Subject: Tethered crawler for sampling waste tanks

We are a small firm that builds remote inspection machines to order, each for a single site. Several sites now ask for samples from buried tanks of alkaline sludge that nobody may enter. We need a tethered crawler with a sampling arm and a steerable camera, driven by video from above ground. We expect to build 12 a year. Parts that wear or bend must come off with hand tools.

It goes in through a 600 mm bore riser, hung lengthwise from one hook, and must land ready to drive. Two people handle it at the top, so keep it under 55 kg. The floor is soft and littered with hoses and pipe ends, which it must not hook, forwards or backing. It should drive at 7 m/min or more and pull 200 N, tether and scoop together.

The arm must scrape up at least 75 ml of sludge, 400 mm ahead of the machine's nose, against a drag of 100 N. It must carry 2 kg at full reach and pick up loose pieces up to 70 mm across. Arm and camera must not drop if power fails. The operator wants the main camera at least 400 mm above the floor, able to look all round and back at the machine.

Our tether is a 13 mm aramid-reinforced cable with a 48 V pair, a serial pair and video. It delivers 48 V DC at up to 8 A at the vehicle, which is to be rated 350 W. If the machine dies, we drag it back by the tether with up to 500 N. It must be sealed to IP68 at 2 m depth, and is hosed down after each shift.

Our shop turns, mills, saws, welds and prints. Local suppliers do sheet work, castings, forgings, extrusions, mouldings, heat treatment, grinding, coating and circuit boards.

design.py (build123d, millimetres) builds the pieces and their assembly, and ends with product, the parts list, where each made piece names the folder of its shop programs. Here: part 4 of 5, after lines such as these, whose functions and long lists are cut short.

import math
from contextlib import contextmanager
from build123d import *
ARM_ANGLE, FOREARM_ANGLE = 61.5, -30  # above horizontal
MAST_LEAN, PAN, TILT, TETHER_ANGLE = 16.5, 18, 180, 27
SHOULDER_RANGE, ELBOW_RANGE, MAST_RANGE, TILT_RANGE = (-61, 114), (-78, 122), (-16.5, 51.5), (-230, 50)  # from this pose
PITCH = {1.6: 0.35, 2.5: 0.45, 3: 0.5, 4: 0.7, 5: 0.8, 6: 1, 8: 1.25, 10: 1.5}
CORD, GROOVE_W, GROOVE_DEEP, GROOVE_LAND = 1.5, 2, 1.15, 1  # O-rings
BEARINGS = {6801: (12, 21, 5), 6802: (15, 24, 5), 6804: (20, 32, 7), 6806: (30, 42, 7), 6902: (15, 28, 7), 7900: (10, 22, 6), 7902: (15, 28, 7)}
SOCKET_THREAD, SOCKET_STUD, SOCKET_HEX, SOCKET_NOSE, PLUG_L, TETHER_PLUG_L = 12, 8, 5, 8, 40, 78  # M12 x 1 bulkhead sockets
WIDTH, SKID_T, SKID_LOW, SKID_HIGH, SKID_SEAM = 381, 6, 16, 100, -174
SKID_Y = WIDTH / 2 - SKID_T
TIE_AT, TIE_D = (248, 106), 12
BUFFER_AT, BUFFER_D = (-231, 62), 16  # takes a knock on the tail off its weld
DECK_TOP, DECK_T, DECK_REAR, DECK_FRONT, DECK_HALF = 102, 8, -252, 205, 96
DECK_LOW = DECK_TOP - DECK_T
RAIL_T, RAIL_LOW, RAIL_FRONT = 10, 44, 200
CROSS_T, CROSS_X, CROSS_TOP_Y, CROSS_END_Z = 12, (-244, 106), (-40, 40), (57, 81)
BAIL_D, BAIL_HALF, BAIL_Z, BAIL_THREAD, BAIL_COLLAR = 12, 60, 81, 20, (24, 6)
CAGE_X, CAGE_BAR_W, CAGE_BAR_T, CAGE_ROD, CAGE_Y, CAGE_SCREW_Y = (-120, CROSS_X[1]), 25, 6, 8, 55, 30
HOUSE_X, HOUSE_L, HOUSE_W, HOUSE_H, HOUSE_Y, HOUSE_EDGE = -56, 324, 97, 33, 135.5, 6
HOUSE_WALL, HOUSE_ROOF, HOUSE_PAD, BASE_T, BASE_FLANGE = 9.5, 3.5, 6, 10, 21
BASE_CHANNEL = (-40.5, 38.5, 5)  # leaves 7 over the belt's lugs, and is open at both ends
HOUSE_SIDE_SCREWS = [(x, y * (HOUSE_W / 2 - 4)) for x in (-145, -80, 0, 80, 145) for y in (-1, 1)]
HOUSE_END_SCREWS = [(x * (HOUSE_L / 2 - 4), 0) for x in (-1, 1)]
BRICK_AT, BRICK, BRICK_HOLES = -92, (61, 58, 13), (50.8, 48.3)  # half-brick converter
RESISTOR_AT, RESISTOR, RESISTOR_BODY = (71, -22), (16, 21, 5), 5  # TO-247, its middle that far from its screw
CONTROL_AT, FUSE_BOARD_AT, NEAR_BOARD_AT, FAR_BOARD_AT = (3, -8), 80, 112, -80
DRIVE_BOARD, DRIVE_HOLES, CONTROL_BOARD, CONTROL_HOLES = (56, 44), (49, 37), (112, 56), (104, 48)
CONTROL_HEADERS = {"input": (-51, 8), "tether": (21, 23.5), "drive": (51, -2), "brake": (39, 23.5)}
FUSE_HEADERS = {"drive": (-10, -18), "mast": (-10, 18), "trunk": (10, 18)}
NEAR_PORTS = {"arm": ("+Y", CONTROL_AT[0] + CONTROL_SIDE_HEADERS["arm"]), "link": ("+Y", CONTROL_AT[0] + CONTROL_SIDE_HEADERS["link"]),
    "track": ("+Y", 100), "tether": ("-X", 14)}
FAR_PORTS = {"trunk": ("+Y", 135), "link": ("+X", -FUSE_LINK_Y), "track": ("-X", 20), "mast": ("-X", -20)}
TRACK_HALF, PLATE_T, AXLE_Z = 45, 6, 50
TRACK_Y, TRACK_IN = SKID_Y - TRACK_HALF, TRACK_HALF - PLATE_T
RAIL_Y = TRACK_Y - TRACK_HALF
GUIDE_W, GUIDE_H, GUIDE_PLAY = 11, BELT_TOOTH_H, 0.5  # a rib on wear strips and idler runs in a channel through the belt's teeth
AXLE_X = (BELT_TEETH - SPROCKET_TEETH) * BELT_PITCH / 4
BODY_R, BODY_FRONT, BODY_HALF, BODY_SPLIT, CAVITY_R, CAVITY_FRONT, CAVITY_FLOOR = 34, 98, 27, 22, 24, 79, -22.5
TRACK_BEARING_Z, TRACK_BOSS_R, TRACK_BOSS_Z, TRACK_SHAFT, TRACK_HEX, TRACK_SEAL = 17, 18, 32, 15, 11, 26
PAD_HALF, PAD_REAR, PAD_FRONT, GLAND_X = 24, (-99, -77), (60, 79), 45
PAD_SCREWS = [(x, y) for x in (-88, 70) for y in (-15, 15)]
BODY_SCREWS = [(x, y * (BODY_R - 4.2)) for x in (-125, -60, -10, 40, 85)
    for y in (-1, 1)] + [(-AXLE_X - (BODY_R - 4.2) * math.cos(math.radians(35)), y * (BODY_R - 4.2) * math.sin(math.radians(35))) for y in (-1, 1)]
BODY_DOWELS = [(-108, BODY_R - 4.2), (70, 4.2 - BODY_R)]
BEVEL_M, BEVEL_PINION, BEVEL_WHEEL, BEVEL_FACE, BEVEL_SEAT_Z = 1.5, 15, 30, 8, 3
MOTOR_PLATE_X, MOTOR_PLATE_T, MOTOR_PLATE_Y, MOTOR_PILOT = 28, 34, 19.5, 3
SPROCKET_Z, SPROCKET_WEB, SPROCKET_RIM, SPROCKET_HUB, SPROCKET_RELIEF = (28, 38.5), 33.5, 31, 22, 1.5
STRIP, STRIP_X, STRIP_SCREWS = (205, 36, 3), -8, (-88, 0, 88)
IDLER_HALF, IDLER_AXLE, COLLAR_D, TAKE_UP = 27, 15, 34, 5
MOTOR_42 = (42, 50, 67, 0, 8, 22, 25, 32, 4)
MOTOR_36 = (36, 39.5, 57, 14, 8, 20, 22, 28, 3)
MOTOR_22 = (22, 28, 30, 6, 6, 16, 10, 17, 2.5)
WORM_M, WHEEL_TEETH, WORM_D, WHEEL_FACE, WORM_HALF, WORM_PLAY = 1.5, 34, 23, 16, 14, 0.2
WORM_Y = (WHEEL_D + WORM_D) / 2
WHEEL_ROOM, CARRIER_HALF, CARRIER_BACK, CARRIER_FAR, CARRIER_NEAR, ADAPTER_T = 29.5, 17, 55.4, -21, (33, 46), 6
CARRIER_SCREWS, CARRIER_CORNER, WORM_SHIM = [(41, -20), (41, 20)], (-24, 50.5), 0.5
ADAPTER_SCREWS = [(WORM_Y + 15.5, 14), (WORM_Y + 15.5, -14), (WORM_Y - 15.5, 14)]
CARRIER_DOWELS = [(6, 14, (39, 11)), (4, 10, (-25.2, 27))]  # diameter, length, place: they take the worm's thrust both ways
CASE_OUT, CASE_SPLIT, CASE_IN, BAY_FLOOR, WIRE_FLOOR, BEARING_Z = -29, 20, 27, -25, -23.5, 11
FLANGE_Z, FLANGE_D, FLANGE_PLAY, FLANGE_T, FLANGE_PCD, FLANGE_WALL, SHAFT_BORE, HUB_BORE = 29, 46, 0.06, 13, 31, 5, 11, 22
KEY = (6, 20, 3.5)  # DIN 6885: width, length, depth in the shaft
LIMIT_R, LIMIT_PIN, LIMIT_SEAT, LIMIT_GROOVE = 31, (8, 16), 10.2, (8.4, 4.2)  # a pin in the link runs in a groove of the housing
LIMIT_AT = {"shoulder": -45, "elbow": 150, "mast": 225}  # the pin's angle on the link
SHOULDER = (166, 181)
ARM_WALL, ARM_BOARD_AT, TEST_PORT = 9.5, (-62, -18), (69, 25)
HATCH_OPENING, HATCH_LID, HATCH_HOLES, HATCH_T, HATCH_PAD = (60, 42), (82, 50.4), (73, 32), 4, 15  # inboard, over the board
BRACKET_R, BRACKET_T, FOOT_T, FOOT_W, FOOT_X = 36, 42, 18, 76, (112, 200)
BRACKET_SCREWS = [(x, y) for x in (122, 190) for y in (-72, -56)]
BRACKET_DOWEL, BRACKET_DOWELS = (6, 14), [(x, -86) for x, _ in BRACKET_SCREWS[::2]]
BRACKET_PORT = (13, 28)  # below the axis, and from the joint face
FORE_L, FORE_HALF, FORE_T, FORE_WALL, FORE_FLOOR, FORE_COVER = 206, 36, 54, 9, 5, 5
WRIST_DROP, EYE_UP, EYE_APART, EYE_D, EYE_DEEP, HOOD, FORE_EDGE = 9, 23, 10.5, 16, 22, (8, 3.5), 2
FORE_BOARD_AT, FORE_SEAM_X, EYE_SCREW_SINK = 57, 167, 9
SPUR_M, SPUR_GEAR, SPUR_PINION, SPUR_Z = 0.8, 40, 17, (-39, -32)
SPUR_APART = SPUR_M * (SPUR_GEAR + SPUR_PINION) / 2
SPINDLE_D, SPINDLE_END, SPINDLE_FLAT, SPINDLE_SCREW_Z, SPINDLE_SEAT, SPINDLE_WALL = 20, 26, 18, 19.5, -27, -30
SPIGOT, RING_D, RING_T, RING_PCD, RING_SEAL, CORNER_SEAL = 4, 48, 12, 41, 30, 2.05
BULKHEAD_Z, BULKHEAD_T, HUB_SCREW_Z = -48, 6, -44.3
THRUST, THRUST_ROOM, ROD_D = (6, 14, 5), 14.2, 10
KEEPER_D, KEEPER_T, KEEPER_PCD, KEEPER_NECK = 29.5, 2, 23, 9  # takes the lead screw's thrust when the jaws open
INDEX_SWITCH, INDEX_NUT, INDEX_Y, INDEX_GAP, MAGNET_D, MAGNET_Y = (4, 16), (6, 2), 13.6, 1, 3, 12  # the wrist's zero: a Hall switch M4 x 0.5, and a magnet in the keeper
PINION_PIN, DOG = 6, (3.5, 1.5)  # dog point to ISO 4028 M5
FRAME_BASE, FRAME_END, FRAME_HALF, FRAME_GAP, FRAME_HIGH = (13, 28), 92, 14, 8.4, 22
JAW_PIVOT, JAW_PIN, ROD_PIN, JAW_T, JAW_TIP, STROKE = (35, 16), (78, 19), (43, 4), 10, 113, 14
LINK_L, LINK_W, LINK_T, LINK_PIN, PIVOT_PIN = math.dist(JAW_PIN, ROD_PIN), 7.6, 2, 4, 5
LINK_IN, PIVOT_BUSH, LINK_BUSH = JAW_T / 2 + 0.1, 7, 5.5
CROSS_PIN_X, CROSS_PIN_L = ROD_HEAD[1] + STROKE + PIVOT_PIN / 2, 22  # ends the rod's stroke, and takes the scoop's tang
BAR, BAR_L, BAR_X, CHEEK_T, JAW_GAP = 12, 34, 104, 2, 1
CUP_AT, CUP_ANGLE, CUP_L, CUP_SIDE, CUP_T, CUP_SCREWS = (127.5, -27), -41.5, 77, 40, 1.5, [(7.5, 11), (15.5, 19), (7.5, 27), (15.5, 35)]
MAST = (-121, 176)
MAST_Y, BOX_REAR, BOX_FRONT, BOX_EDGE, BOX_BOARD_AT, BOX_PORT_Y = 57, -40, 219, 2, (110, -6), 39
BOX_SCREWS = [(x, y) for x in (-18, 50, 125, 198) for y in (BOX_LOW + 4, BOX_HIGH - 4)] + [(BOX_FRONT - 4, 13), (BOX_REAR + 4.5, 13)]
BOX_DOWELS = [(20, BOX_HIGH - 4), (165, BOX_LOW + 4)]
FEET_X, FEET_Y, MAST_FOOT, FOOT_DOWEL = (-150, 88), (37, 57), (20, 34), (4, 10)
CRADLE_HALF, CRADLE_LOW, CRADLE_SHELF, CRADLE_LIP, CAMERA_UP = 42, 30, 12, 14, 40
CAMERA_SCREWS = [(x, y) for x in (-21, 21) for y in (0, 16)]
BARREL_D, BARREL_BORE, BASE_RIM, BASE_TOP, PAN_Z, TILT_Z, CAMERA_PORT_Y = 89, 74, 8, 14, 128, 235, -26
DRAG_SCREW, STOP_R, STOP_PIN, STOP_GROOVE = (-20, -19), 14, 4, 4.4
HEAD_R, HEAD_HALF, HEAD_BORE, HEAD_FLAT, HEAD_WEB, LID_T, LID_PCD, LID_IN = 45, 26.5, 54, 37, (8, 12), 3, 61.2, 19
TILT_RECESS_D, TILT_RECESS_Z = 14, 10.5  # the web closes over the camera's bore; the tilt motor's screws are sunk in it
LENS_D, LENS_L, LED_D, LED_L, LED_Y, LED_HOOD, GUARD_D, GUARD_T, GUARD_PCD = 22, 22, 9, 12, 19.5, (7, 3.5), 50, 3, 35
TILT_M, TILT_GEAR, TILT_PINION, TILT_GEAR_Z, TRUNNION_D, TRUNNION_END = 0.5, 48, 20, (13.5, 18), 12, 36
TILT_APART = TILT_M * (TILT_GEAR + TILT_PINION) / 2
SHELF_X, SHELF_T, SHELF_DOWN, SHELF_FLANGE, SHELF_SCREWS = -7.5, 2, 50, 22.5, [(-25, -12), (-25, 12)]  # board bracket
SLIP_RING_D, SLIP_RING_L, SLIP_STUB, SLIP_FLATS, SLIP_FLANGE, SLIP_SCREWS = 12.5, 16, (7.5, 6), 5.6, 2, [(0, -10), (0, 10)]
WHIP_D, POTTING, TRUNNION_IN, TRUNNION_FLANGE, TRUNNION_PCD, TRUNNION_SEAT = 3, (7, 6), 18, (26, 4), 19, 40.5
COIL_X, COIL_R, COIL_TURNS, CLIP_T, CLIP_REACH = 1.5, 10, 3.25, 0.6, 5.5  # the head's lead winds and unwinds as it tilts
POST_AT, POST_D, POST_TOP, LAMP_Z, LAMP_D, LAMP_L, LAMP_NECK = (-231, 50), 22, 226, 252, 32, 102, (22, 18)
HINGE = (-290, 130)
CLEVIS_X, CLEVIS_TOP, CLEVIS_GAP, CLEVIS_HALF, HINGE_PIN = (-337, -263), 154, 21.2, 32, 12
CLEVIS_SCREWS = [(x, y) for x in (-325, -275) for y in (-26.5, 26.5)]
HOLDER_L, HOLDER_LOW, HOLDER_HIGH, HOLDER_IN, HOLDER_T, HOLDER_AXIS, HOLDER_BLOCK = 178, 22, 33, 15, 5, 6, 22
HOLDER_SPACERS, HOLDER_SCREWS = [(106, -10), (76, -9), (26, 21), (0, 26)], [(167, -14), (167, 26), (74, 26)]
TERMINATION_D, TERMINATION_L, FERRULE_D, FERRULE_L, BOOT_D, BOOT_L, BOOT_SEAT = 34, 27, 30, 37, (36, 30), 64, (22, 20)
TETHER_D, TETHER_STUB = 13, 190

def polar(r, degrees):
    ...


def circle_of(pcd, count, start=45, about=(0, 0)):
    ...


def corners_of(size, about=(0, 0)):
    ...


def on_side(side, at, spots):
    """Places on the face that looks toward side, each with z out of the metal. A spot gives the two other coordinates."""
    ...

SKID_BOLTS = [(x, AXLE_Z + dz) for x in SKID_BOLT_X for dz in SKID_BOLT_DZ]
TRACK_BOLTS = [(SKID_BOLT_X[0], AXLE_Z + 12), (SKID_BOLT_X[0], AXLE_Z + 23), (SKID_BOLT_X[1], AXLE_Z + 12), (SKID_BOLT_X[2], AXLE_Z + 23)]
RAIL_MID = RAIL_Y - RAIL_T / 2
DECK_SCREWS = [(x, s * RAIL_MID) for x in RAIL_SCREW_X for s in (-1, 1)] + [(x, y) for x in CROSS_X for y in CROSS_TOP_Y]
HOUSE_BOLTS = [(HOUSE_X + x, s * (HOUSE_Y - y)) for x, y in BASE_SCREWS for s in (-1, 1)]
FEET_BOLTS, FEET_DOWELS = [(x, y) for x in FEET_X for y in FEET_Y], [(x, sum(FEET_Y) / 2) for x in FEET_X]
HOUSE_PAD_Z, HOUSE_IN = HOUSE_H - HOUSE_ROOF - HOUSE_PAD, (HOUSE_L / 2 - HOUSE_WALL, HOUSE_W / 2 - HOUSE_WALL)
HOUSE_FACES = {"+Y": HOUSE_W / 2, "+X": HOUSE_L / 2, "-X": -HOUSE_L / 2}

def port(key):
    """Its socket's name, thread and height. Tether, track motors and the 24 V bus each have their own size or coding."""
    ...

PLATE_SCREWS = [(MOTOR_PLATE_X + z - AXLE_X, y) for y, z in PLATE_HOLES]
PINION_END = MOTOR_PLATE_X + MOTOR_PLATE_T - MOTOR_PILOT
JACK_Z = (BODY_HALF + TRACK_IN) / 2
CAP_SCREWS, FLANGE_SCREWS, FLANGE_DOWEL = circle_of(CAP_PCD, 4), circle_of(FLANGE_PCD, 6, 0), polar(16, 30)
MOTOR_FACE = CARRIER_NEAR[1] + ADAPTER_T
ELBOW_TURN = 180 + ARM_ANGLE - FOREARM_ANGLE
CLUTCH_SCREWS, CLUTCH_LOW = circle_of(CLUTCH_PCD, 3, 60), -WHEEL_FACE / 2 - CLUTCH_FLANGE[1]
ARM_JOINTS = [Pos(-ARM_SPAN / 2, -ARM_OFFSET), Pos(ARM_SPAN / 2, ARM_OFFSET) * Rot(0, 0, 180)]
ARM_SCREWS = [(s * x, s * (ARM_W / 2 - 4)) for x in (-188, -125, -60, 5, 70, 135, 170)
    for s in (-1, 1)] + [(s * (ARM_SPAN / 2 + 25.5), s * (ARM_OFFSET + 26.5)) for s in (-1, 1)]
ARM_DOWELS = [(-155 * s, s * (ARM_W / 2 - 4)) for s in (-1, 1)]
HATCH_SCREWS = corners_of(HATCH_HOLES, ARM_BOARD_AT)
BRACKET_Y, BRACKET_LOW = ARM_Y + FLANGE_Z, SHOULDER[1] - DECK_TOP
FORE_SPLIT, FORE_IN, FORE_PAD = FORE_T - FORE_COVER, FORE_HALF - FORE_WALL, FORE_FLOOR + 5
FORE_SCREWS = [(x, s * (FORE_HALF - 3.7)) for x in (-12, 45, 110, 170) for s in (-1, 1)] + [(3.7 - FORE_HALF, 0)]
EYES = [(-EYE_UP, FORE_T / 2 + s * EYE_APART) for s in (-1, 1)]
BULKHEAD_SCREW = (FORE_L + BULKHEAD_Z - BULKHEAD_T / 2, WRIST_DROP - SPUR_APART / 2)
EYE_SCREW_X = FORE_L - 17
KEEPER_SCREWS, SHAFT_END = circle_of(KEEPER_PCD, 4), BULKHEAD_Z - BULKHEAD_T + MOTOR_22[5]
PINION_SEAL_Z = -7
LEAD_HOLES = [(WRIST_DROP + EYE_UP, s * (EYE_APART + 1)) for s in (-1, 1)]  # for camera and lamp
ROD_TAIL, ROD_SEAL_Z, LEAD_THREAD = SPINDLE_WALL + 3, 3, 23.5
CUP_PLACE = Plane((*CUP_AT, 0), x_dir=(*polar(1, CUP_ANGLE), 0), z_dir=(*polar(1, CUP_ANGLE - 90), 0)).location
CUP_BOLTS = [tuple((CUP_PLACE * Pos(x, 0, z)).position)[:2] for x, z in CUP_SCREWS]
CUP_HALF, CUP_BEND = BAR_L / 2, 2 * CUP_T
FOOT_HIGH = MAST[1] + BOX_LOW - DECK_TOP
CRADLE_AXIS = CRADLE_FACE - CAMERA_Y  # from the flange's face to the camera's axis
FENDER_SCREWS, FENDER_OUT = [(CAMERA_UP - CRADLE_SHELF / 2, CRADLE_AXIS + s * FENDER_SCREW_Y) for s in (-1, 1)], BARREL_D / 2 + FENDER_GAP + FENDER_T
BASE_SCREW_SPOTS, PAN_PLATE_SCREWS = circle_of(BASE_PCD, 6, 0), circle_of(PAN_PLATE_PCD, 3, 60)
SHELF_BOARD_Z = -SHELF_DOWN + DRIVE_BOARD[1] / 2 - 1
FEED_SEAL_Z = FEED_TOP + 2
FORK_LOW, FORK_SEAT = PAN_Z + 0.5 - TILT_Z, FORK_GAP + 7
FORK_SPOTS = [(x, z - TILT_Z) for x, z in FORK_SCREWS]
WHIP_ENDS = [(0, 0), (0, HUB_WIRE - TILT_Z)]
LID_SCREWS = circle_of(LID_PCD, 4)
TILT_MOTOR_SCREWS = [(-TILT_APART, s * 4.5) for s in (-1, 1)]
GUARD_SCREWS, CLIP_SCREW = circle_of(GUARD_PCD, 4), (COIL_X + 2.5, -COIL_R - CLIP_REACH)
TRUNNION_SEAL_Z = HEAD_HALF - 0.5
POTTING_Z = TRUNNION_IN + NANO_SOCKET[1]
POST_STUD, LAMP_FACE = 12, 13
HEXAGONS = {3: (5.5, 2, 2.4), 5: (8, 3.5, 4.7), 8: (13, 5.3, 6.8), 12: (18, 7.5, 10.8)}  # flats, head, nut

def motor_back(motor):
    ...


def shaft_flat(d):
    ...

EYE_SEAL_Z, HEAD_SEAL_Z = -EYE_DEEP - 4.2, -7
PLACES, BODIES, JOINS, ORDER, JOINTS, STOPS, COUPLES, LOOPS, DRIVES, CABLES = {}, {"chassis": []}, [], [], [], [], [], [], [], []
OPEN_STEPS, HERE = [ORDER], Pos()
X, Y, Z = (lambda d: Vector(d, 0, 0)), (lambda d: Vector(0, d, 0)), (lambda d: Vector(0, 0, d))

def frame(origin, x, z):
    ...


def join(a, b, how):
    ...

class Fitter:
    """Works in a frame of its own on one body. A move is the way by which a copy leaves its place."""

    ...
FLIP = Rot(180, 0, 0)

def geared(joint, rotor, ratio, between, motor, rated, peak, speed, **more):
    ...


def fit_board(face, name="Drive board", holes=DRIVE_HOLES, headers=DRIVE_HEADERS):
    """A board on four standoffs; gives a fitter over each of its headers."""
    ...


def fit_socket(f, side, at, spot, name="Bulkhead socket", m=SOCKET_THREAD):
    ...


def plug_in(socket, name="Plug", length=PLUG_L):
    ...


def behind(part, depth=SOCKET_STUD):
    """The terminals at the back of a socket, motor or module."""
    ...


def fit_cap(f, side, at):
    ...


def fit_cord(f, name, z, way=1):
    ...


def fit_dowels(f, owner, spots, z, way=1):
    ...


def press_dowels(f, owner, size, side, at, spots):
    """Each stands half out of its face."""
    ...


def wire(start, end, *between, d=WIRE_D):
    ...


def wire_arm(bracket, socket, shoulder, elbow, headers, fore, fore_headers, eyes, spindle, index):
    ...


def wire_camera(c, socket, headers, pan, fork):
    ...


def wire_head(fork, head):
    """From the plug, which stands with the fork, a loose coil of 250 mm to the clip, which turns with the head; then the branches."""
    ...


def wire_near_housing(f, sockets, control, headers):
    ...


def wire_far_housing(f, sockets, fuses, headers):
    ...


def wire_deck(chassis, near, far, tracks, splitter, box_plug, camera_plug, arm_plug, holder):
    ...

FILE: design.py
# ---- Tracks

def fit_track(f, name, outboard):
    drive, idle, rotor = f"{name} track", f"{name} idler", f"{name} track motor"
    axle, idler = f.at(Pos(-AXLE_X, 0)), f.at(Pos(AXLE_X, 0), idle)
    shaft, line = axle.at(body=drive), axle.at(frame((0, 0, 0), Y(1), X(1)))
    pinion, motor = line.at(Rot(0, 0, -90), rotor), line.at(Pos(0, 0, MOTOR_PLATE_X + MOTOR_PLATE_T) * FLIP)

    def bear(way, case):
        end = axle.at(HERE if way > 0 else FLIP)
        join(end.bearing(6902, TRACK_BEARING_Z, drive, Z(-60))[0], case, "press")
        join(end.put("Lip seal 15x26", Pos(0, 0, TRACK_BOSS_Z) * FLIP, Z(20)), case, "press")

    def close(way):
        side = "+Z" if way > 0 else "-Z"
        f.put("Track side plate", (HERE if way > 0 else FLIP) * Pos(0, 0, TRACK_IN), Z(way * 40))
        f.screws("Countersunk screw M6x12", side, way * TRACK_HALF, PAD_SCREWS)

    body = f.put("Track body")
    bear(-1, body)
    gland = f.at(Pos(GLAND_X, 0, -TRACK_IN) * FLIP)
    gland.put("Cable gland", HERE, Z(12))
    fit_dowels(f, body, BODY_DOWELS, BODY_SPLIT)
    with f.group(f"{name} track drive", Z(60)):
        plate = line.put("Track motor plate", Pos(0, 0, MOTOR_PLATE_X))
        for number, z, way in ((6802, MOTOR_PLATE_X, -1), (6801, PINION_END - BEARINGS[6801][2], 1)):
            join(line.bearing(number, z, rotor, Z(way * 20))[0], plate, "press")
        gear_motor = motor.unit("Track motor", "Track motor shaft", rotor, HERE, Z(-30), turn=Rot(0, 0, 90))
        line.screws("Cap screw M4x40", "-Z", MOTOR_PLATE_X, circle_of(MOTOR_42[7], 4))
        small = pinion.put("Bevel pinion", HERE, Z(-40))
    f.screws("Cap screw M3x35", "+Z", BODY_SPLIT - 9, PLATE_SCREWS)
    with f.group(f"{name} sprocket shaft", Z(70)):
        shaft.put("Sprocket shaft")
        shaft.put("Key 5x5x12", frame((TRACK_SHAFT / 2 - 3, 0, 10), Y(1), X(1)), X(10))
        large = shaft.put("Bevel wheel", HERE, Z(45))
    fit_cord(f, "Track seal", BODY_SPLIT)
    with f.group(f"{name} track cover", Z(30)):
        bear(1, f.put("Track cover"))
    f.screws("Countersunk screw M3x10", "+Z", BODY_HALF, BODY_SCREWS)
    sprockets = []
    for turn in (HERE, FLIP):
        end, edge = shaft.at(turn), f.at(turn)
        sprockets.append(end.put("Sprocket", HERE, Z(20)))
        end.put("Large washer M6", Pos(0, 0, SPROCKET_Z[1]), Z(10))
        end.screws("Button screw M6x12", "+Z", SPROCKET_Z[1] + 1.6, [(0, 0)])
        edge.put("Wear strip", frame((STRIP_X, BODY_R, 0), X(1), Y(1)), Y(20))
        edge.screws("Countersunk screw M3x10", "+Y", BODY_R + STRIP[2] + GUIDE_H, [(STRIP_X + x, 0) for x in STRIP_SCREWS])
        edge.put("Hexagon bolt M5x40", frame((AXLE_X - COLLAR_D / 2 - HEXAGONS[5][1], 0, JACK_Z), Y(1), X(1)), X(20))  # jacks the axle, which its screws then clamp
    close(-1)
    with f.group(f"{name} idler wheel", X(60)):
        wheel = idler.put("Idler")
        for turn in (HERE, FLIP):
            join(idler.at(turn).put("Idler bush", Pos(0, 0, IDLER_HALF), Z(20)), wheel, "press")
        f.put("Idler axle", Pos(AXLE_X, 0), Z(80))
        for turn in (HERE, FLIP):
            f.at(turn).put("Idler collar", Pos(AXLE_X, 0, IDLER_HALF + 1.2), Z(20))
    f.screws("Button screw M6x12", "-Z", 3.5 - TRACK_HALF, [(AXLE_X, 0)])
    with f.group(f"{name} belt", Z(90)):
        ply = f.put("Belt ply")
        belt = f.put("Track belt", in_place="poured")  # pressed round the ply as raw rubber
        join(belt, ply, "overmould")
    close(1)
    f.screws("Button screw M6x12", "+Z", TRACK_HALF - 3.5, [(AXLE_X, 0)])

    axle.hinge(drive, "chassis", drive, Z(outboard))
    idler.hinge(idle, "chassis", idle, Z(outboard))
    line.hinge(rotor, "chassis", rotor)
    geared(drive, rotor, -outboard * BEVEL_WHEEL / BEVEL_PINION, [small, large], gear_motor, 9.5, 12, 180)
    COUPLES.extend({"follows": idle, "drive": drive, "between": [wheel, sprocket], "belt": belt} for sprocket in sprockets)
    return gland, behind(motor, -motor_back(MOTOR_42))


# ---- Low housings

def fit_housing(f, name):
    pad, near = f.at(Pos(0, 0, HOUSE_PAD_Z) * FLIP), name == "near"
    f.put("Low housing" if near else "Far housing")
    sockets = {}
    for key, (side, along) in (NEAR_PORTS if near else FAR_PORTS).items():
        kind, m, z = port(key)
        sockets[key] = fit_socket(f, side, HOUSE_FACES[side], (along, z), kind, m)
    if near:
        pad.put("Converter", Pos(BRICK_AT, 0), Z(40))
        pad.screws("Cap screw M3x18", "+Z", BRICK[2], corners_of(BRICK_HOLES, (BRICK_AT, 0)))
        resistor = pad.at(Pos(RESISTOR_AT[0], -RESISTOR_AT[1]))
        resistor.put("Brake resistor", HERE, Z(40))
        resistor.screws("Cap screw M3x10", "+Z", RESISTOR[2], [(0, 0)])
        supply = fit_board(pad.at(Pos(CONTROL_AT[0], -CONTROL_AT[1])), "Control board", CONTROL_HOLES, CONTROL_HEADERS)
    else:
        supply = fit_board(pad.at(Pos(FUSE_BOARD_AT, 0)), "Fuse board", DRIVE_HOLES, FUSE_HEADERS)
    headers = fit_board(pad.at(Pos(NEAR_BOARD_AT if near else FAR_BOARD_AT, 0)))
    fit_cord(f, "Housing seal", 0, -1)
    f.put("Housing base", Pos(0, 0, -BASE_T), Z(-20))
    f.screws("Countersunk screw M3x16", "-Z", -BASE_T, HOUSE_SIDE_SCREWS)
    f.screws("Countersunk screw M3x12", "-Z", BASE_CHANNEL[2] - BASE_T, HOUSE_END_SCREWS)
    (wire_near_housing if near else wire_far_housing)(f, {key: behind(socket) for key, socket in sockets.items()}, supply, headers)
    return sockets


# ---- Worm joints

class WormJoint:
    """case: the fitter on the housing, in the wheel's centre. link: the fitter on the face of what the flange is screwed to."""

    def __init__(self, name, case, link, size):
        self.name, self.case, self.link, self.size, self.motor_name, self.rotor = name, case, link, size, f"{size} motor", f"{name} worm"
        self.shaft = link.at(Pos(0, 0, -FLANGE_Z))
        keyway = (case.place.inverse() * self.shaft.place * Pos(1, 0, 0)).position
        self.mesh = Rot(0, 0, WHEEL_TEETH * ((math.degrees(math.atan2(keyway.Y, keyway.X)) - 90) % (360 / WHEEL_TEETH)))
        self.line = case.at(frame((0, WORM_Y, 0), Y(-1), X(1)))
        self.motor = self.line.at(Pos(0, 0, MOTOR_FACE) * FLIP)
        self.terminals = behind(self.motor, -motor_back(MOTOR_36))

    def fit_gears(self, wall):
        case, line, worm = self.case, self.line, self.line.at(self.mesh, self.rotor)
        join(case.bearing(6804, -BEARING_Z - 7, self.link.body, Z(50))[0], wall, "press")
        self.shaft.put("Shim ring", Pos(0, 0, -BEARING_Z), Z(40))
        for *size, spot in CARRIER_DOWELS:
            press_dowels(case, wall, size, "+Z", -CARRIER_HALF, [spot])
        with case.group(f"{self.name} worm set", Z(50)):
            carrier = case.put("Worm carrier")
            line.put("Worm shim", Pos(0, 0, CARRIER_FAR - 6 - WORM_SHIM), Z(80))  # chosen to leave no end play
            far = line.bearing(7900, CARRIER_FAR - 6, self.rotor, Z(80))
            with line.group(f"{self.name} motor and worm", Z(80)):  # pressed in by the adapter, which bears on the near bearing
                self.gear_motor = self.motor.unit(self.motor_name, f"{self.motor_name} shaft", self.rotor, Rot(0, 0, 45),
                    turn=Rot(0, 0, -45) * self.mesh.inverse())
                adapter = case.at(frame((CARRIER_NEAR[1], 0, 0), Y(1), X(1)))
                adapter.put("Motor adapter", HERE, Z(-30))
                adapter.screws("Countersunk screw M3x10", "-Z", 0, circle_of(MOTOR_36[7], 4, 0, (WORM_Y, 0)))
                with line.group(f"{self.name} worm and bearing", Z(-20)):
                    self.worm = worm.put("Worm")
                    near = line.bearing(7902, CARRIER_NEAR[1] - 7, self.rotor, Z(10))
            adapter.screws("Cap screw M3x12", "+Z", ADAPTER_T, ADAPTER_SCREWS)
            with case.group(f"{self.name} wheel", Y(-60)):  # its throat is offered to the worm from the side
                self.fit_clutch()
        for outer, inner in (far, near):
            join(outer, carrier, "press")
            join(inner, self.worm, "press")
        case.screws("Sealing screw M4x20", "-Z", CASE_OUT, CARRIER_SCREWS)
        case.screws("Cap screw M3x35", "+Z", CARRIER_HALF - 5, [CARRIER_CORNER])

    def fit_clutch(self):
        """Its slip torque is tried on the bench."""
        shaft = self.shaft
        hub = shaft.put("Clutch hub")
        band = shaft.put(f"{self.size} tolerance ring", Pos(0, 0, 0.5 - WHEEL_FACE / 2), Z(-20))
        self.wheel = shaft.put("Worm wheel", HERE, Z(-25))
        for piece in (hub, self.wheel):
            join(band, piece, "press")
        shaft.put("Clutch washer", Pos(0, 0, CLUTCH_LOW), Z(-10))
        shaft.screws("Countersunk screw M2.5x6", "-Z", CLUTCH_LOW, CLUTCH_SCREWS)

    def fit_seal(self, wall):
        self.wall = wall
        join(self.case.bearing(6806, BEARING_Z, self.link.body, Z(-40))[0], wall, "press")
        join(self.case.put("Lip seal 30x42", Pos(0, 0, CASE_IN - 0.5) * FLIP, Z(20)), wall, "press")

    def fit_shaft(self):
        shaft, top = self.shaft, FLANGE_Z + FLANGE_T
        with shaft.group(f"{self.name} shaft", Z(55)):
            piece = shaft.put("Joint shaft")
            shaft.put("Key 6x6x20", frame((HUB_BORE / 2 - KEY[2], 0, 0.5), Y(1), X(1)), X(10))
            shaft.put("O-ring 43.5", Pos(0, 0, top - 7 + GROOVE_W / 2), Z(10))
        join(shaft.put("Circlip 20", Pos(0, 0, -BEARING_Z - 8.2), Z(-15)), piece, "snap")
        fit_cap(self.case, "-Z", CASE_OUT)

    def fit_stop(self, link):
        self.pin = self.link.put("Dowel 8x16", Pos(*polar(LIMIT_R, LIMIT_AT[self.name]), LIMIT_SEAT - 0.2 - LIMIT_PIN[1]), Z(-12))
        join(self.pin, link, "press")
        join(self.link.put("Dowel 4x10", Pos(*FLANGE_DOWEL, FLANGE_T - 5.5), Z(-20)), link, "press")

    def bolt_flange(self):
        self.link.screws("Black cap screw M5x12", "+Z", FLANGE_T + FLANGE_WALL, FLANGE_SCREWS)

    def drives(self, on, moves, span, sense, rated, speed):
        """sense: 1 if the housing turns round the wheel."""
        self.case.hinge(self.name, on, moves, Z(-1), span)
        self.line.hinge(self.rotor, self.case.body, self.rotor)
        STOPS.extend({"joint": self.name, "at": at, "between": [self.pin, self.wall]} for at in span)
        geared(self.name, self.rotor, sense * WHEEL_TEETH, [self.worm, self.wheel], self.gear_motor, rated, 1.5 * rated, speed, brake=True)


# ---- Spindles of wrist and pan

DOG_TOP = SPINDLE_FLAT / 2 + 6 - DOG[1]


def fit_spindle(f, rotor, spindle):
    join(f.bearing(6804, SPINDLE_SEAT, rotor.body, Z(60))[1], spindle, "press")
    f.put("Bearing spacer", Pos(0, 0, SPINDLE_SEAT + 7), Z(55))
    join(f.bearing(6804, -SPIGOT - 7, rotor.body, Z(45))[1], spindle, "press")
    join(rotor.put("Circlip 20", Pos(0, 0, -SPIGOT), Z(35)), spindle, "snap")
    with f.group(f"{rotor.body} pinion pin", Z(42)):
        f.put("Pinion pin", Pos(SPUR_APART, 0))
        f.put("O-ring 3.5", Pos(SPUR_APART, 0, PINION_SEAL_Z + GROOVE_W / 2), Z(10))
    with f.group(f"{rotor.body} collar", Z(35)):
        collar = f.put("Seal collar")
        join(f.put("Lip seal 20x30", Pos(0, 0, RING_T - 0.5) * FLIP, Z(15)), collar, "press")
        f.put("O-ring 31.8", Pos(0, 0, -0.62), Z(-10))
    f.screws("Cap screw M2.5x12", "+Z", RING_T - 5, circle_of(RING_PCD, 4))
    rotor.put("O-ring 9.5", Pos(0, 0, SPINDLE_END - GROOVE_W / 2), Z(10))


def fit_small_motor(f, name, body, turn=HERE):
    """A 22 mm gear motor under the bulkhead."""
    motor = f.unit(name, f"{name} shaft", body, Pos(0, 0, BULKHEAD_Z - BULKHEAD_T), Z(-25), turn=turn)
    f.screws("Countersunk screw M2.5x10", "+Z", BULKHEAD_Z, circle_of(MOTOR_22[7], 4))
    return motor


# ---- Gripper and scoop

def fit_gripper(g, rod):
    hand = g.put("Gripper frame", HERE, X(45))
    g.screws("Dog screw M5x6", "+Z", DOG_TOP, [(SPINDLE_SCREW_Z, 0)])
    g.screws("Dog screw M5x6", "-Z", -DOG_TOP, [(SPINDLE_SCREW_Z, 0)])
    with g.group("rod and jaws", X(125)):
        push_rod = rod.put("Push rod")
        fit_scoop(g)
        rod.put("O-ring 7.5", Pos(0, 0, ROD_SEAL_Z + GROOVE_W / 2), Z(-40))
        for name, turn in (("upper", HERE), ("lower", FLIP)):
            side = g.at(turn)
            link = side.at(Pos(*ROD_PIN) * Rot(0, 0, math.degrees(math.atan2(JAW_PIN[1] - ROD_PIN[1], JAW_PIN[0] - ROD_PIN[0]))), f"{name} link")
            jaw = side.at(body=f"{name} jaw")
            with jaw.group(f"{name} jaw", Y(30)):
                finger = jaw.put("Jaw")
                for bush, spot in (("Pivot bush", JAW_PIVOT), ("Link bush", JAW_PIN)):
                    join(jaw.put(bush, Pos(*spot, -JAW_T / 2), Z(15)), finger, "press")
            spots = [Pos(x, 0) for x in (0, LINK_L)]
            with link.group(f"{name} link", Z(-20)):
                plate = link.put("Jaw link", Pos(0, 0, -LINK_IN - LINK_T))
                pins = link.several("Link pin", spots, -18)
            link.put("Jaw link", Pos(0, 0, LINK_IN), Z(10))
            for pin, spot in zip(pins, spots):  # the rings' lugs point outward, where pliers reach them
                join(pin, plate, "press")
                join(link.put("Circlip 4", spot * Pos(0, 0, LINK_IN + LINK_T) * Rot(0, 0, 180), Z(8)), pin, "snap")
            side.at(Pos(*JAW_PIVOT)).hinge(f"{name} jaw", "wrist", f"{name} jaw")
            link.hinge(f"{name} link", "push rod", f"{name} link")
            LOOPS.append({"between": [f"{name} link", f"{name} jaw"], "at": side.point(*JAW_PIN, 0), "axis": side.way(Z(1))})
    for pin in g.several("Hard dowel 5x28", [Pos(JAW_PIVOT[0], s * JAW_PIVOT[1], -FRAME_HALF) for s in (-1, 1)], 32):
        join(pin, hand, "press")
    cross_pin = g.put("Hard dowel 5x22", Pos(CROSS_PIN_X, 0, -CROSS_PIN_L / 2), Z(28))
    join(cross_pin, hand, "press")
    STOPS.append({"joint": "grip", "at": STROKE, "between": [push_rod, cross_pin]})
    return push_rod


def fit_scoop(g):
    cup = g.at(CUP_PLACE)
    with g.group("scoop", X(40)):
        g.put("Scoop bar", Pos(BAR_X, 0))
        for z, way in ((CUP_HALF, 1), (-CUP_HALF - CHEEK_T, -1)):
            g.put("Scoop cheek", Pos(0, 0, z), Z(way * 20))
        with cup.group("cup", X(70)):
            channel = cup.put("Scoop cup")
            for end in cup.step([cup.copy("Scoop end", frame((x, 0, 0), Y(1), X(1))) for x in (0, CUP_L - CUP_T)], Z(45)):
                join(end, channel, "weld")
        for side, way in (("+Z", 1), ("-Z", -1)):
            g.several("Black large washer M4", on_side(side, way * (CUP_HALF + CHEEK_T), [(BAR_X, 0)]), 10)
            g.screws("Button screw M4x10", side, way * (CUP_HALF + CHEEK_T + 1), [(BAR_X, 0)])
            for spot in CUP_BOLTS:  # from the floor up, so that the spanner has room
                g.screws("Button screw M3x8", side, way * (CUP_HALF + CHEEK_T), [spot])
                g.put("Lock nut M3", *on_side("-Z" if way > 0 else "+Z", way * (CUP_HALF - CUP_T), [spot]), Z(-way * 6),
                    Vector(*polar(CUP_SIDE, CUP_ANGLE - 90), 0))

# ---- Arm

def fit_forearm(f, elbow):
    s = f.at(frame((FORE_L, WRIST_DROP, FORE_T / 2), Y(-1), X(1)))
    to_cover = Rot(0, 0, -90)
    wrist, pinion, hub = s.at(body="wrist"), s.at(Pos(SPUR_APART, 0)), s.at(to_cover, "lead screw")
    hand = wrist.at(frame((0, 0, 0), Z(1), Y(1)))
    forearm = f.put("Forearm")
    elbow.fit_stop(forearm)
    eyes = [f.at(place) for place in on_side("+X", FORE_L, EYES)]
    for eye, name in zip(eyes, ("Forearm camera", "Forearm lamp")):
        with eye.group(name.lower(), Z(35)):
            eye.put(name)
            eye.put("O-ring 9.5", Pos(0, 0, EYE_SEAL_Z + GROOVE_W / 2), Z(-10))
    f.screws("Set screw M4x6", "-Z", EYES[0][1] - EYE_D / 2 - 5.98, [(EYE_SCREW_X, -EYE_UP)])
    f.screws("Set screw M4x5", "-Y", -EYE_UP - EYE_D / 2 - 4.98, [(EYE_SCREW_X, EYES[1][1])])
    with s.group("wrist spindle", Z(-58), Y(-50)):
        spindle = wrist.put("Spindle")
        wrist.unit("Thrust bearing housing washer", "Thrust bearing shaft washer", "lead screw", Pos(0, 0, SPINDLE_WALL - THRUST[2] / 2), Z(-15),
            turn=Pos(0, 0, -THRUST[2] / 2))
        screw = hub.put("Lead screw", HERE, Z(-40))
        keeper = wrist.put("Keeper", Pos(0, 0, SPUR_Z[0]), X(-30))
        join(wrist.put("Index magnet", Pos(0, MAGNET_Y, SPUR_Z[0] - KEEPER_T), Z(-10)), keeper, "glue")
        wrist.screws("Countersunk screw M2.5x6", "-Z", SPUR_Z[0] - KEEPER_T, KEEPER_SCREWS)
    fit_spindle(s, wrist, spindle)
    with s.group("wrist drive", Z(-36), Y(-50)):
        bulkhead = s.put("Wrist bulkhead", Pos(0, 0, BULKHEAD_Z - BULKHEAD_T))
        for grommet in s.several("Grommet", on_side("-Z", BULKHEAD_Z - BULKHEAD_T, LEAD_HOLES), 10):
            join(grommet, bulkhead, "press")
        index = s.at(Pos(0, INDEX_Y, SPUR_Z[0] - KEEPER_T - INDEX_GAP))
        index.put("Index switch", HERE, Z(-20))
        s.put("Index nut", Pos(0, INDEX_Y, BULKHEAD_Z), Z(10))
        grip_motor = fit_small_motor(s, "Grip motor", "lead screw", to_cover)
        wrist_motor = fit_small_motor(pinion, "Wrist motor", "wrist pinion")
        small = pinion.put("Spindle pinion", HERE, Z(15), body="wrist pinion")
    f.screws("Sealing screw M3x12", "-Z", 0, [BULKHEAD_SCREW])
    hub.screws("Set screw M3x4", "+X", shaft_flat(MOTOR_22[4]) + 4, [(0, HUB_SCREW_Z)])
    rod = fit_gripper(hand, s.at(body="push rod"))
    headers = fit_board(f.at(Pos(FORE_BOARD_AT, 0, FORE_PAD)))

    s.hinge("wrist", "forearm", "wrist", span=(-180, 180))
    pinion.hinge("wrist pinion", "forearm", "wrist pinion")
    geared("wrist", "wrist pinion", -SPUR_GEAR / SPUR_PINION, [small, spindle], wrist_motor, 4.5, 7, 30)
    JOINTS.append({"name": "grip", "type": "slide", "on": "wrist", "moves": "push rod", "at": s.point(0, 0, 0), "axis": s.way(Z(1)), "range": [0, STROKE]})
    s.hinge("lead screw", "wrist", "lead screw")
    geared("grip", "lead screw", -360 / PITCH[6], [screw, rod], grip_motor, 1000, 1200, 2.8, **{"with": "wrist"})
    return hand, headers, eyes, s, index


def fit_arm(chassis, deck):
    bracket = chassis.at(frame((SHOULDER[0], BRACKET_Y, SHOULDER[1]), X(1), Y(1)))
    arm = bracket.at(Pos(0, 0, -FLANGE_Z) * Rot(0, 0, -ARM_ANGLE) * ARM_JOINTS[0].inverse(), "upper arm")
    fore = arm.at(ARM_JOINTS[1] * Pos(0, 0, FLANGE_Z) * Rot(0, 0, ELBOW_TURN), "forearm")
    shoulder, elbow = WormJoint("shoulder", arm.at(ARM_JOINTS[0]), bracket, "Shoulder"), WormJoint("elbow", arm.at(ARM_JOINTS[1]), fore, "Joint")
    press_dowels(chassis, deck, BRACKET_DOWEL, "+Z", DECK_TOP, BRACKET_DOWELS)
    with chassis.group("arm", Z(60)):
        shell = arm.put("Upper arm")
        fit_dowels(arm, shell, ARM_DOWELS, CASE_SPLIT)
        headers = fit_board(arm.at(Pos(*ARM_BOARD_AT, BAY_FLOOR + 6)))
        shoulder.fit_gears(shell)
        elbow.fit_gears(shell)
        fit_cord(arm, "Upper arm seal", CASE_SPLIT)
        with arm.group("upper arm cover", Z(30)):
            cover = arm.put("Upper arm cover")
            shoulder.fit_seal(cover)
            elbow.fit_seal(cover)
        arm.screws("Countersunk screw M3x12", "+Z", CASE_IN, ARM_SCREWS)
        fit_cord(arm, "Hatch seal", CASE_IN - HATCH_T)
        arm.put("Hatch lid", Pos(*ARM_BOARD_AT, CASE_IN - HATCH_T), Z(10))
        arm.screws("Countersunk screw M3x8", "+Z", CASE_IN, HATCH_SCREWS)
        shoulder.fit_shaft()
        elbow.fit_shaft()
        elbow.case.screws("Sealing plug M4x4", "-Z", CASE_OUT, [TEST_PORT])
        with fore.group("forearm", Z(30)):
            hand, fore_headers, eyes, spindle, index = fit_forearm(fore, elbow)
        elbow.bolt_flange()
        fit_cord(fore, "Forearm seal", FORE_SPLIT)
        fore.put("Forearm cover", Pos(0, 0, FORE_SPLIT), Z(20))
        fore.screws("Countersunk screw M3x10", "+Z", FORE_T, FORE_SCREWS)
        with bracket.group("shoulder bracket", Z(30)):
            shoulder.fit_stop(bracket.put("Shoulder bracket"))
        shoulder.bolt_flange()
        socket = fit_socket(bracket, "-X", -BRACKET_R, BRACKET_PORT)
        fit_cap(bracket, "+Z", BRACKET_T)
    chassis.screws("Black cap screw M6x25", "+Z", DECK_TOP + FOOT_T, BRACKET_SCREWS)
    shoulder.drives("chassis", "upper arm", SHOULDER_RANGE, 1, 46, 10)
    elbow.drives("upper arm", "forearm", ELBOW_RANGE, -1, 23, 18)
    wire_arm(bracket, socket, shoulder, elbow, headers, fore, fore_headers, eyes, spindle, index)
    return socket, hand


# ---- Mast and camera

def fit_whip_end(f, name, *moves):
    """The trunnion is potted on the bench; the plug is screwed to it in the open, on the slack of its lead."""
    with f.group(name, *moves):
        trunnion = f.put("Cable trunnion")
        f.put("O-ring 9.5", Pos(0, 0, TRUNNION_SEAL_Z + GROOVE_W / 2), Z(-20))
        join(f.put("Nano socket", Pos(0, 0, TRUNNION_IN), Z(-12)), trunnion, "glue")
        join(f.put("Potting", Pos(0, 0, POTTING_Z), in_place="poured"), trunnion, "glue")
    f.put("Nano plug", Pos(0, 0, TRUNNION_IN) * FLIP, Z(-8))


def fit_head(fork):
    """fork: on the tilt axis, with z toward the drive arm."""
    head = fork.at(Rot(0, 0, TILT), "head")
    motor, face = head.at(Pos(-TILT_APART, 0)), head.at(frame((HEAD_FLAT, 0, 0), Y(1), X(1)))
    turn = Rot(0, 0, 180 / TILT_PINION)
    head.put("Camera head")
    gear_motor = motor.unit("Tilt motor", "Tilt motor shaft", "tilt pinion", Pos(0, 0, HEAD_WEB[0]), Z(-50), turn=turn)
    head.screws("Cap screw M1.6x4", "+Z", TILT_RECESS_Z, TILT_MOTOR_SCREWS)
    pinion = motor.put("Tilt pinion", turn, Z(25), body="tilt pinion")
    join(pinion, gear_motor[1], "press")
    head.put("Cable clip", Pos(*CLIP_SCREW, HEAD_WEB[0]) * Rot(0, 180, 0), Z(-45))
    head.screws("Cap screw M2.5x4", "-Z", HEAD_WEB[0] - 2 * CLIP_T, [CLIP_SCREW])
    with face.group("camera module", Z(35)):
        face.put("Camera module")
        face.put("O-ring 19.5", Pos(0, 0, HEAD_SEAL_Z + GROOVE_W / 2), Z(10))
    for name, s in (("left", 1), ("right", -1)):
        with face.group(f"{name} head lamp", Z(15)):
            face.put("Head lamp", Pos(s * LED_Y, 0))
            face.put("O-ring 6.5", Pos(s * LED_Y, 0, HEAD_SEAL_Z + GROOVE_W / 2), Z(-10))
    face.put("O-ring 22.5", Pos(0, 0, CORD / 2 - GROOVE_DEEP), Z(10))
    face.put("Splash guard", HERE, Z(10))  # holds camera and lamps in
    face.screws("Button screw M2.5x8", "+Z", GUARD_T, GUARD_SCREWS)
    back = Rot(0, 180, 0)
    far = fork.at(back)
    for name, end in (("drive", head), ("cable", head.at(back))):
        with end.group(f"{name} lid", Z(25)):
            lid = end.put("Head lid")
            join(end.bearing(6801, LID_IN, fork.body, Z(-15))[0], lid, "press")
            end.put("O-ring 51.5", Pos(0, 0, LID_IN + 3 + GROOVE_W / 2), Z(-10))
            if end is head:
                stop_pin = end.put("Dowel 4x10", Pos(STOP_R, 0, HEAD_HALF + LID_T - 6), Z(10))
                join(stop_pin, lid, "press")
                with end.group("gear trunnion", Z(-30)):
                    gear = fork.put("Gear trunnion")
                    fork.put("O-ring 9.5", Pos(0, 0, TRUNNION_SEAL_Z + GROOVE_W / 2), Z(20))
            else:
                fit_whip_end(far, "upper whip end", Z(25))
        end.screws("Countersunk screw M2.5x8", "+Z", HEAD_HALF + LID_T, LID_SCREWS)
    with far.group("cable arm", Z(25)):
        far.put("Fork cable arm")
        fit_whip_end(far.at(Pos(*WHIP_ENDS[1])), "lower whip end", Z(-15))
    for end in WHIP_ENDS:
        far.screws("Cap screw M2.5x10", "+Z", TRUNNION_SEAT, circle_of(TRUNNION_PCD, 2, 0, end))
    fork.hinge("tilt", fork.body, "head", span=TILT_RANGE)
    motor.hinge("tilt pinion", "head", "tilt pinion")
    geared("tilt", "tilt pinion", TILT_GEAR / TILT_PINION, [pinion, gear], gear_motor, 0.4, 0.6, 12)
    return head, stop_pin


def fit_camera(c):
    s = c.at(Pos(0, 0, PAN_Z))
    pan, pinion, under = s.at(Rot(0, 0, PAN), "pan"), s.at(Pos(SPUR_APART, 0)), s.at(Pos(0, 0, BULKHEAD_Z - BULKHEAD_T))
    fork = pan.at(frame((0, 0, TILT_Z - PAN_Z), X(1), Y(-1)))
    c.put("Camera barrel")
    spindle = pan.put("Spindle", HERE, Z(-150))
    fit_spindle(s, pan, spindle)
    with c.group("pan drive", Z(-110)):
        under.put("Pan plate")
        motor = fit_small_motor(pinion, "Pan motor", "pan pinion")
        small = pinion.put("Spindle pinion", HERE, Z(15), body="pan pinion")
        s.unit("Slip ring", "Slip ring rotor", "pan", Pos(0, 0, BULKHEAD_Z), Z(-25), turn=Rot(0, 0, PAN))
        under.screws("Cap screw M2.5x6", "-Z", -SLIP_FLANGE, SLIP_SCREWS)
        under.put("Board bracket", HERE, Z(-10), X(-30))
        under.screws("Cap screw M3x8", "-Z", -SHELF_T, SHELF_SCREWS)
        shelf = under.at(frame((SHELF_X - SHELF_T, 0, SHELF_BOARD_Z), Y(1), X(-1)))
        headers = fit_board(shelf)
        shelf.several("Lock nut M3", on_side("-Z", -SHELF_T, corners_of(DRIVE_HOLES)), 5)
    under.screws("Cap screw M3x12", "-Z", 0, PAN_PLATE_SCREWS)
    with c.group("camera base", Z(-20)):
        c.put("Camera base")
        c.put("O-ring 71.5", Pos(0, 0, BASE_RIM + 2.2 + GROOVE_W / 2), Z(10))
        socket = fit_socket(c, "-Z", 0, (0, CAMERA_PORT_Y))
    c.screws("Countersunk screw M3x16", "-Z", 0, BASE_SCREW_SPOTS)
    with pan.group("feed-through", Z(80)):  # slid down over the rotor's lead and its plug
        pan.put("Feed-through")
        pan.put("O-ring 7.5", Pos(0, 0, FEED_SEAL_Z + GROOVE_W / 2), Z(10))
    pan.put("Pan hub", HERE, Z(35))
    for side, way in (("+Y", 1), ("-Y", -1)):
        pan.screws("Dog screw M5x6", side, way * DOG_TOP, [(0, SPINDLE_SCREW_Z)])
    with pan.group("camera head", Y(60)):
        head, stop_pin = fit_head(fork)
    fork.screws("Black cap screw M3x12", "-Z", -FORK_SEAT, FORK_SPOTS)
    drive_arm = fork.put("Fork drive arm", HERE, Z(20))
    STOPS.extend({"joint": "tilt", "at": at, "between": [stop_pin, drive_arm]} for at in TILT_RANGE)
    fork.screws("Black cap screw M3x12", "+Z", FORK_SEAT, FORK_SPOTS)
    fork.put("Wave washer M3", Pos(0, 0, BARREL_D / 2 - 4), Z(10))
    fork.screws("Black cap screw M3x10", "+Z", BARREL_D / 2 - 3.5, [(0, 0)])
    fork.screws("Drag screw M3x10", "+Z", HEAD_HALF + LID_T + 10, [DRAG_SCREW])
    s.hinge("pan", c.body, "pan")
    pinion.hinge("pan pinion", c.body, "pan pinion")
    geared("pan", "pan pinion", -SPUR_GEAR / SPUR_PINION, [small, spindle], motor, 4.5, 7, 30)
    wire_camera(c, socket, headers, pan, fork)
    wire_head(fork, head)
    return socket


def fit_mast(chassis):
    box = chassis.at(frame((MAST[0], MAST_Y, MAST[1]), X(1), Y(-1)))
    cradle = box.at(Pos(0, 0, FLANGE_Z) * Rot(0, 0, -MAST_LEAN), "mast")
    mast = WormJoint("mast", box, cradle, "Joint")
    for name, spot in zip(("rear", "front"), FEET_DOWELS):
        with chassis.group(f"{name} mast foot", Z(40)):
            foot = chassis.put("Mast foot", Pos(*spot, DECK_TOP))
            press_dowels(chassis, foot, FOOT_DOWEL, "+Z", DECK_TOP + FOOT_HIGH, [spot])
            press_dowels(chassis, foot, FOOT_DOWEL, "-Z", DECK_TOP, [spot])
    with chassis.group("mast", Z(120)):
        cover = box.put("Mast box cover")
        headers = fit_board(box.at(Pos(*BOX_BOARD_AT, BAY_FLOOR + 6)))
        mast.fit_gears(cover)
        with box.group("mast box", Z(50)):
            shell = box.put("Mast box")
            mast.fit_seal(shell)
            fit_dowels(box, shell, BOX_DOWELS, -CARRIER_HALF, -1)
            fit_cord(box, "Mast box seal", -CARRIER_HALF, -1)
            socket = fit_socket(box, "+X", BOX_FRONT, (BOX_PORT_Y, 0))
        box.screws("Countersunk screw M3x20", "-Z", CASE_OUT, BOX_SCREWS)
        mast.fit_shaft()
        cradle.put("O-ring 15.5", Pos(0, 0, FLANGE_T + GROOVE_DEEP - CORD / 2), Z(10))
        with cradle.group("cradle", Z(30)):
            mast.fit_stop(cradle.put("Camera cradle"))
        mast.bolt_flange()
        camera = cradle.at(frame((0, CAMERA_UP, CRADLE_AXIS), X(1), Y(1)))
        with camera.group("camera", Z(40)):
            camera_socket = fit_camera(camera)
        camera.screws("Cap screw M5x20", "-Z", -CRADLE_SHELF, CAMERA_SCREWS)
        cradle.put("Camera fender", HERE, X(-20))
        cradle.screws("Cap screw M5x20", "-X", 5.5 - FENDER_OUT, FENDER_SCREWS)
    chassis.several("Washer M4", on_side("-Z", DECK_LOW, FEET_BOLTS), 10)
    chassis.screws("Cap screw M4x50", "-Z", DECK_LOW - 0.8, FEET_BOLTS)
    mast.drives("chassis", "mast", MAST_RANGE, -1, 23, 18)
    wire(behind(socket), headers["bus in"], box.via(190, 26, 2), box.via(165, 8, 8), box.via(114, 3, 12))
    wire(headers["motor 1"], mast.terminals, box.via(125, -15, 14), box.via(180, 10, 6), box.via(182, 32, 0))
    return socket, camera_socket


# ---- Rear lamp and tether anchor

def fit_lamp(chassis):
    top = chassis.at(frame((*POST_AT, POST_TOP), X(-1), Y(1)))
    lamp = top.at(frame((LAMP_FACE, LAMP_Z - POST_TOP, 0), Y(1), X(1)))
    splitter = behind(lamp, LAMP_NECK[1])
    with chassis.group("rear lamp", Z(30)):
        chassis.put("Lamp post", Pos(*POST_AT, DECK_TOP))
        top.put("Lamp bracket", HERE, Y(15))
        lamp.put("Rear lamp", HERE, Z(35))
        top.screws("Set screw M4x5", "+Z", LAMP_NECK[0] / 2 + 4.975, [(LAMP_FACE - LAMP_NECK[1] / 2, LAMP_Z - POST_TOP)])
        splitter.put("Splitter", HERE, Z(15))
    chassis.screws("Countersunk screw M6x20", "-Z", DECK_LOW, [POST_AT])
    return splitter


def fit_anchor(chassis):
    clevis = chassis.at(frame((HINGE[0], 0, HINGE[1]), X(1), Y(-1)))
    holder = clevis.at(Rot(0, 180, 0) * Rot(0, 0, TETHER_ANGLE), "tether holder")
    end = holder.at(frame((HOLDER_L, HOLDER_AXIS, 0), Y(1), X(1)))
    fork = clevis.put("Tether clevis", HERE, Y(30))
    chassis.screws("Cap screw M5x20", "-Z", DECK_LOW, CLEVIS_SCREWS)
    with clevis.group("tether holder", Y(70)):
        holder.put("Holder block")
        for name, side, way in (("Left holder plate", "+Z", 1), ("Right holder plate", "-Z", -1)):
            plate = holder.put(name, Pos(0, 0, way * (HOLDER_IN + HOLDER_T / 2) - HOLDER_T / 2), Z(way * 20))
            holder.screws("Countersunk screw M4x12", side, way * (HOLDER_IN + HOLDER_T), HOLDER_SCREWS)
            bush = holder.several("Hinge bush", on_side(side, way * (HOLDER_IN + HOLDER_T), [(0, 0)]), 10)[0]
            join(bush, plate, "press")
            if way > 0:
                holder.step([holder.copy("Holder spacer", Pos(*spot)) for spot in HOLDER_SPACERS], Z(-20))
            holder.screws("Countersunk screw M4x12", side, way * (HOLDER_IN + HOLDER_T), HOLDER_SPACERS)
        with end.group("tether end", Z(25)):
            potted = end.put("Tether termination")
            join(end.put("Tether", HERE, Z(45)), potted, "glue")
            ferrule = end.put("Tether ferrule", Pos(0, 0, TERMINATION_L), Z(TETHER_STUB))
            join(end.put("Tether boot", Pos(0, 0, TERMINATION_L + FERRULE_L), Z(TETHER_STUB)), ferrule, "press")
    clevis.put("Hinge pin", HERE, Z(70))
    for side, way in (("+Z", 1), ("-Z", -1)):
        clevis.several("Black large washer M8", on_side(side, way * CLEVIS_HALF, [(0, 0)]), 10)
        clevis.screws("Button screw M8x12", side, way * (CLEVIS_HALF + 2), [(0, 0)])
    holder.hinge("tether", "chassis", holder.body, span=(-TETHER_ANGLE, 90 - TETHER_ANGLE), slack=True)  # it swings freely, and the tether's pull lifts it
    STOPS.extend({"joint": "tether", "at": at, "between": [plate, fork]} for at in (-TETHER_ANGLE, 90 - TETHER_ANGLE))
    return holder


# ---- Chassis

def upright(y):
    return frame((0, y, 0), X(1), Y(-1))


def fit_frame(chassis):
    deck = chassis.put("Deck", Pos(0, 0, DECK_LOW))
    chassis.step([chassis.copy("Cross member", frame((x, 0, 0), Y(1), X(1))) for x in CROSS_X], Z(-30))
    for side, way in (("-Y", -1), ("+Y", 1)):
        chassis.put("Rail", upright(way * RAIL_MID + RAIL_T / 2), Y(way * 30))
        chassis.screws("Countersunk screw M5x20", side, way * RAIL_Y, [(x, z) for x in CROSS_X for z in CROSS_END_Z])
    chassis.screws("Countersunk screw M5x16", "+Z", DECK_TOP, DECK_SCREWS)
    for outward, inward, way in (("-Y", "+Y", -1), ("+Y", "-Y", 1)):
        chassis.several("Skid buffer", on_side(outward, way * RAIL_Y, [BUFFER_AT]), 20)
        chassis.screws("Cap screw M6x20", inward, way * (RAIL_Y - RAIL_T), [BUFFER_AT])
    return deck


def fit_guards(chassis):
    legs, under = [(s * BAIL_HALF, BAIL_Z) for s in (-1, 1)], RAIL_LOW - CAGE_BAR_T
    with chassis.group("bail", X(-40)):
        bail = chassis.put("Lifting bail", Pos(CROSS_X[0] + CROSS_T / 2 + BAIL_THREAD - 3, 0, BAIL_Z))
        for collar in chassis.step([chassis.copy("Bail collar", place) for place in on_side("-X", CROSS_X[0] - CROSS_T / 2, legs)], X(45)):
            join(collar, bail, "weld")
    chassis.several("Lock nut M12", on_side("+X", CROSS_X[0] + CROSS_T / 2, legs), 20)
    with chassis.group("cage", Z(-110)):
        keel = chassis.put("Cage keel", upright(0))
        bars = chassis.several("Cage bar", [Pos(x, 0, under) for x in CAGE_X], 30)
        runners = chassis.step([chassis.copy("Cage runner", Pos(sum(CAGE_X) / 2, 0, under - CAGE_ROD / 2) * upright(s * CAGE_Y)) for s in (-1, 1)], Z(-30))
        for bar in bars:
            for rib in (keel, *runners):
                join(rib, bar, "weld")
    chassis.screws("Cap screw M5x16", "-Z", under, [(x, s * y) for x, y in zip(CAGE_X, (RAIL_MID, CAGE_SCREW_Y)) for s in (-1, 1)])
    for side, way in (("+Y", 1), ("-Y", -1)):
        place = upright(way * (SKID_Y + SKID_T / 2) + SKID_T / 2)
        with chassis.group(f"skid {side}", Y(way * 30)):
            join(chassis.put("Skid", place), chassis.put("Skid tail", place, X(-30)), "weld")
        chassis.screws("Button screw M6x12", side, way * WIDTH / 2, SKID_BOLTS)
        if way > 0:
            chassis.put("Skid tie", Pos(TIE_AT[0], 0, TIE_AT[1]) * upright(0), Y(-2 * SKID_Y))
        chassis.several("Large washer M8", on_side(side, way * WIDTH / 2, [TIE_AT]), 10)
        chassis.screws("Hexagon bolt M8x20", side, way * (WIDTH / 2 + 2), [TIE_AT])


def fit_crawler():
    chassis, tracks, houses = Fitter(), {}, {}
    deck = fit_frame(chassis)
    for name, side, way in (("near", "+Y", -1), ("far", "-Y", 1)):
        with chassis.group(f"{name} track module", Y(way * 60)):
            tracks[name] = fit_track(chassis.at(frame((0, way * TRACK_Y, AXLE_Z), X(1), Y(way))), name, way)
        chassis.screws("Cap screw M6x16", side, way * (RAIL_Y - RAIL_T), TRACK_BOLTS)
    for name, way in (("near", -1), ("far", 1)):
        with chassis.group(f"{name} housing", Z(40)):
            houses[name] = fit_housing(chassis.at(frame((HOUSE_X, way * HOUSE_Y, DECK_TOP + BASE_T), X(-way), Z(1))), name)
    chassis.screws("Cap screw M5x16", "-Z", DECK_LOW, HOUSE_BOLTS)
    near, far = ({key: plug_in(socket, "Motor plug" if key == "track" else "Plug") for key, socket in houses[name].items() if key != "tether"}
        for name in ("near", "far"))
    splitter = fit_lamp(chassis)
    box_plug, camera_plug = map(plug_in, fit_mast(chassis))
    arm_socket, hand = fit_arm(chassis, deck)
    arm_plug = plug_in(arm_socket)
    holder = fit_anchor(chassis)
    near["tether"] = plug_in(houses["near"]["tether"], "Tether plug", TETHER_PLUG_L)  # wired on once its lead is through termination and holder
    fit_guards(chassis)
    wire_deck(chassis, near, far, tracks, splitter, box_plug, camera_plug, arm_plug, holder)
    return hand


def placed(name, piece):
    return [place * piece for place in PLACES[name]]


# ======== The product ========

ALUMINIUM, SHEET_ALUMINIUM = {"material": "aluminium 6061-T6", "finish": "aluminium"}, {"material": "aluminium 5052-H32", "finish": "aluminium"}
# Wetted aluminium is plated with 0.025 of electroless nickel; the sizes here are those after plating.
STAINLESS = A4 = {"material": "stainless steel 316", "finish": "stainless steel"}
DULL_STAINLESS, BRONZE = {**STAINLESS, "finish": "blackened steel"}, {"material": "phosphor bronze", "finish": "bronze"}
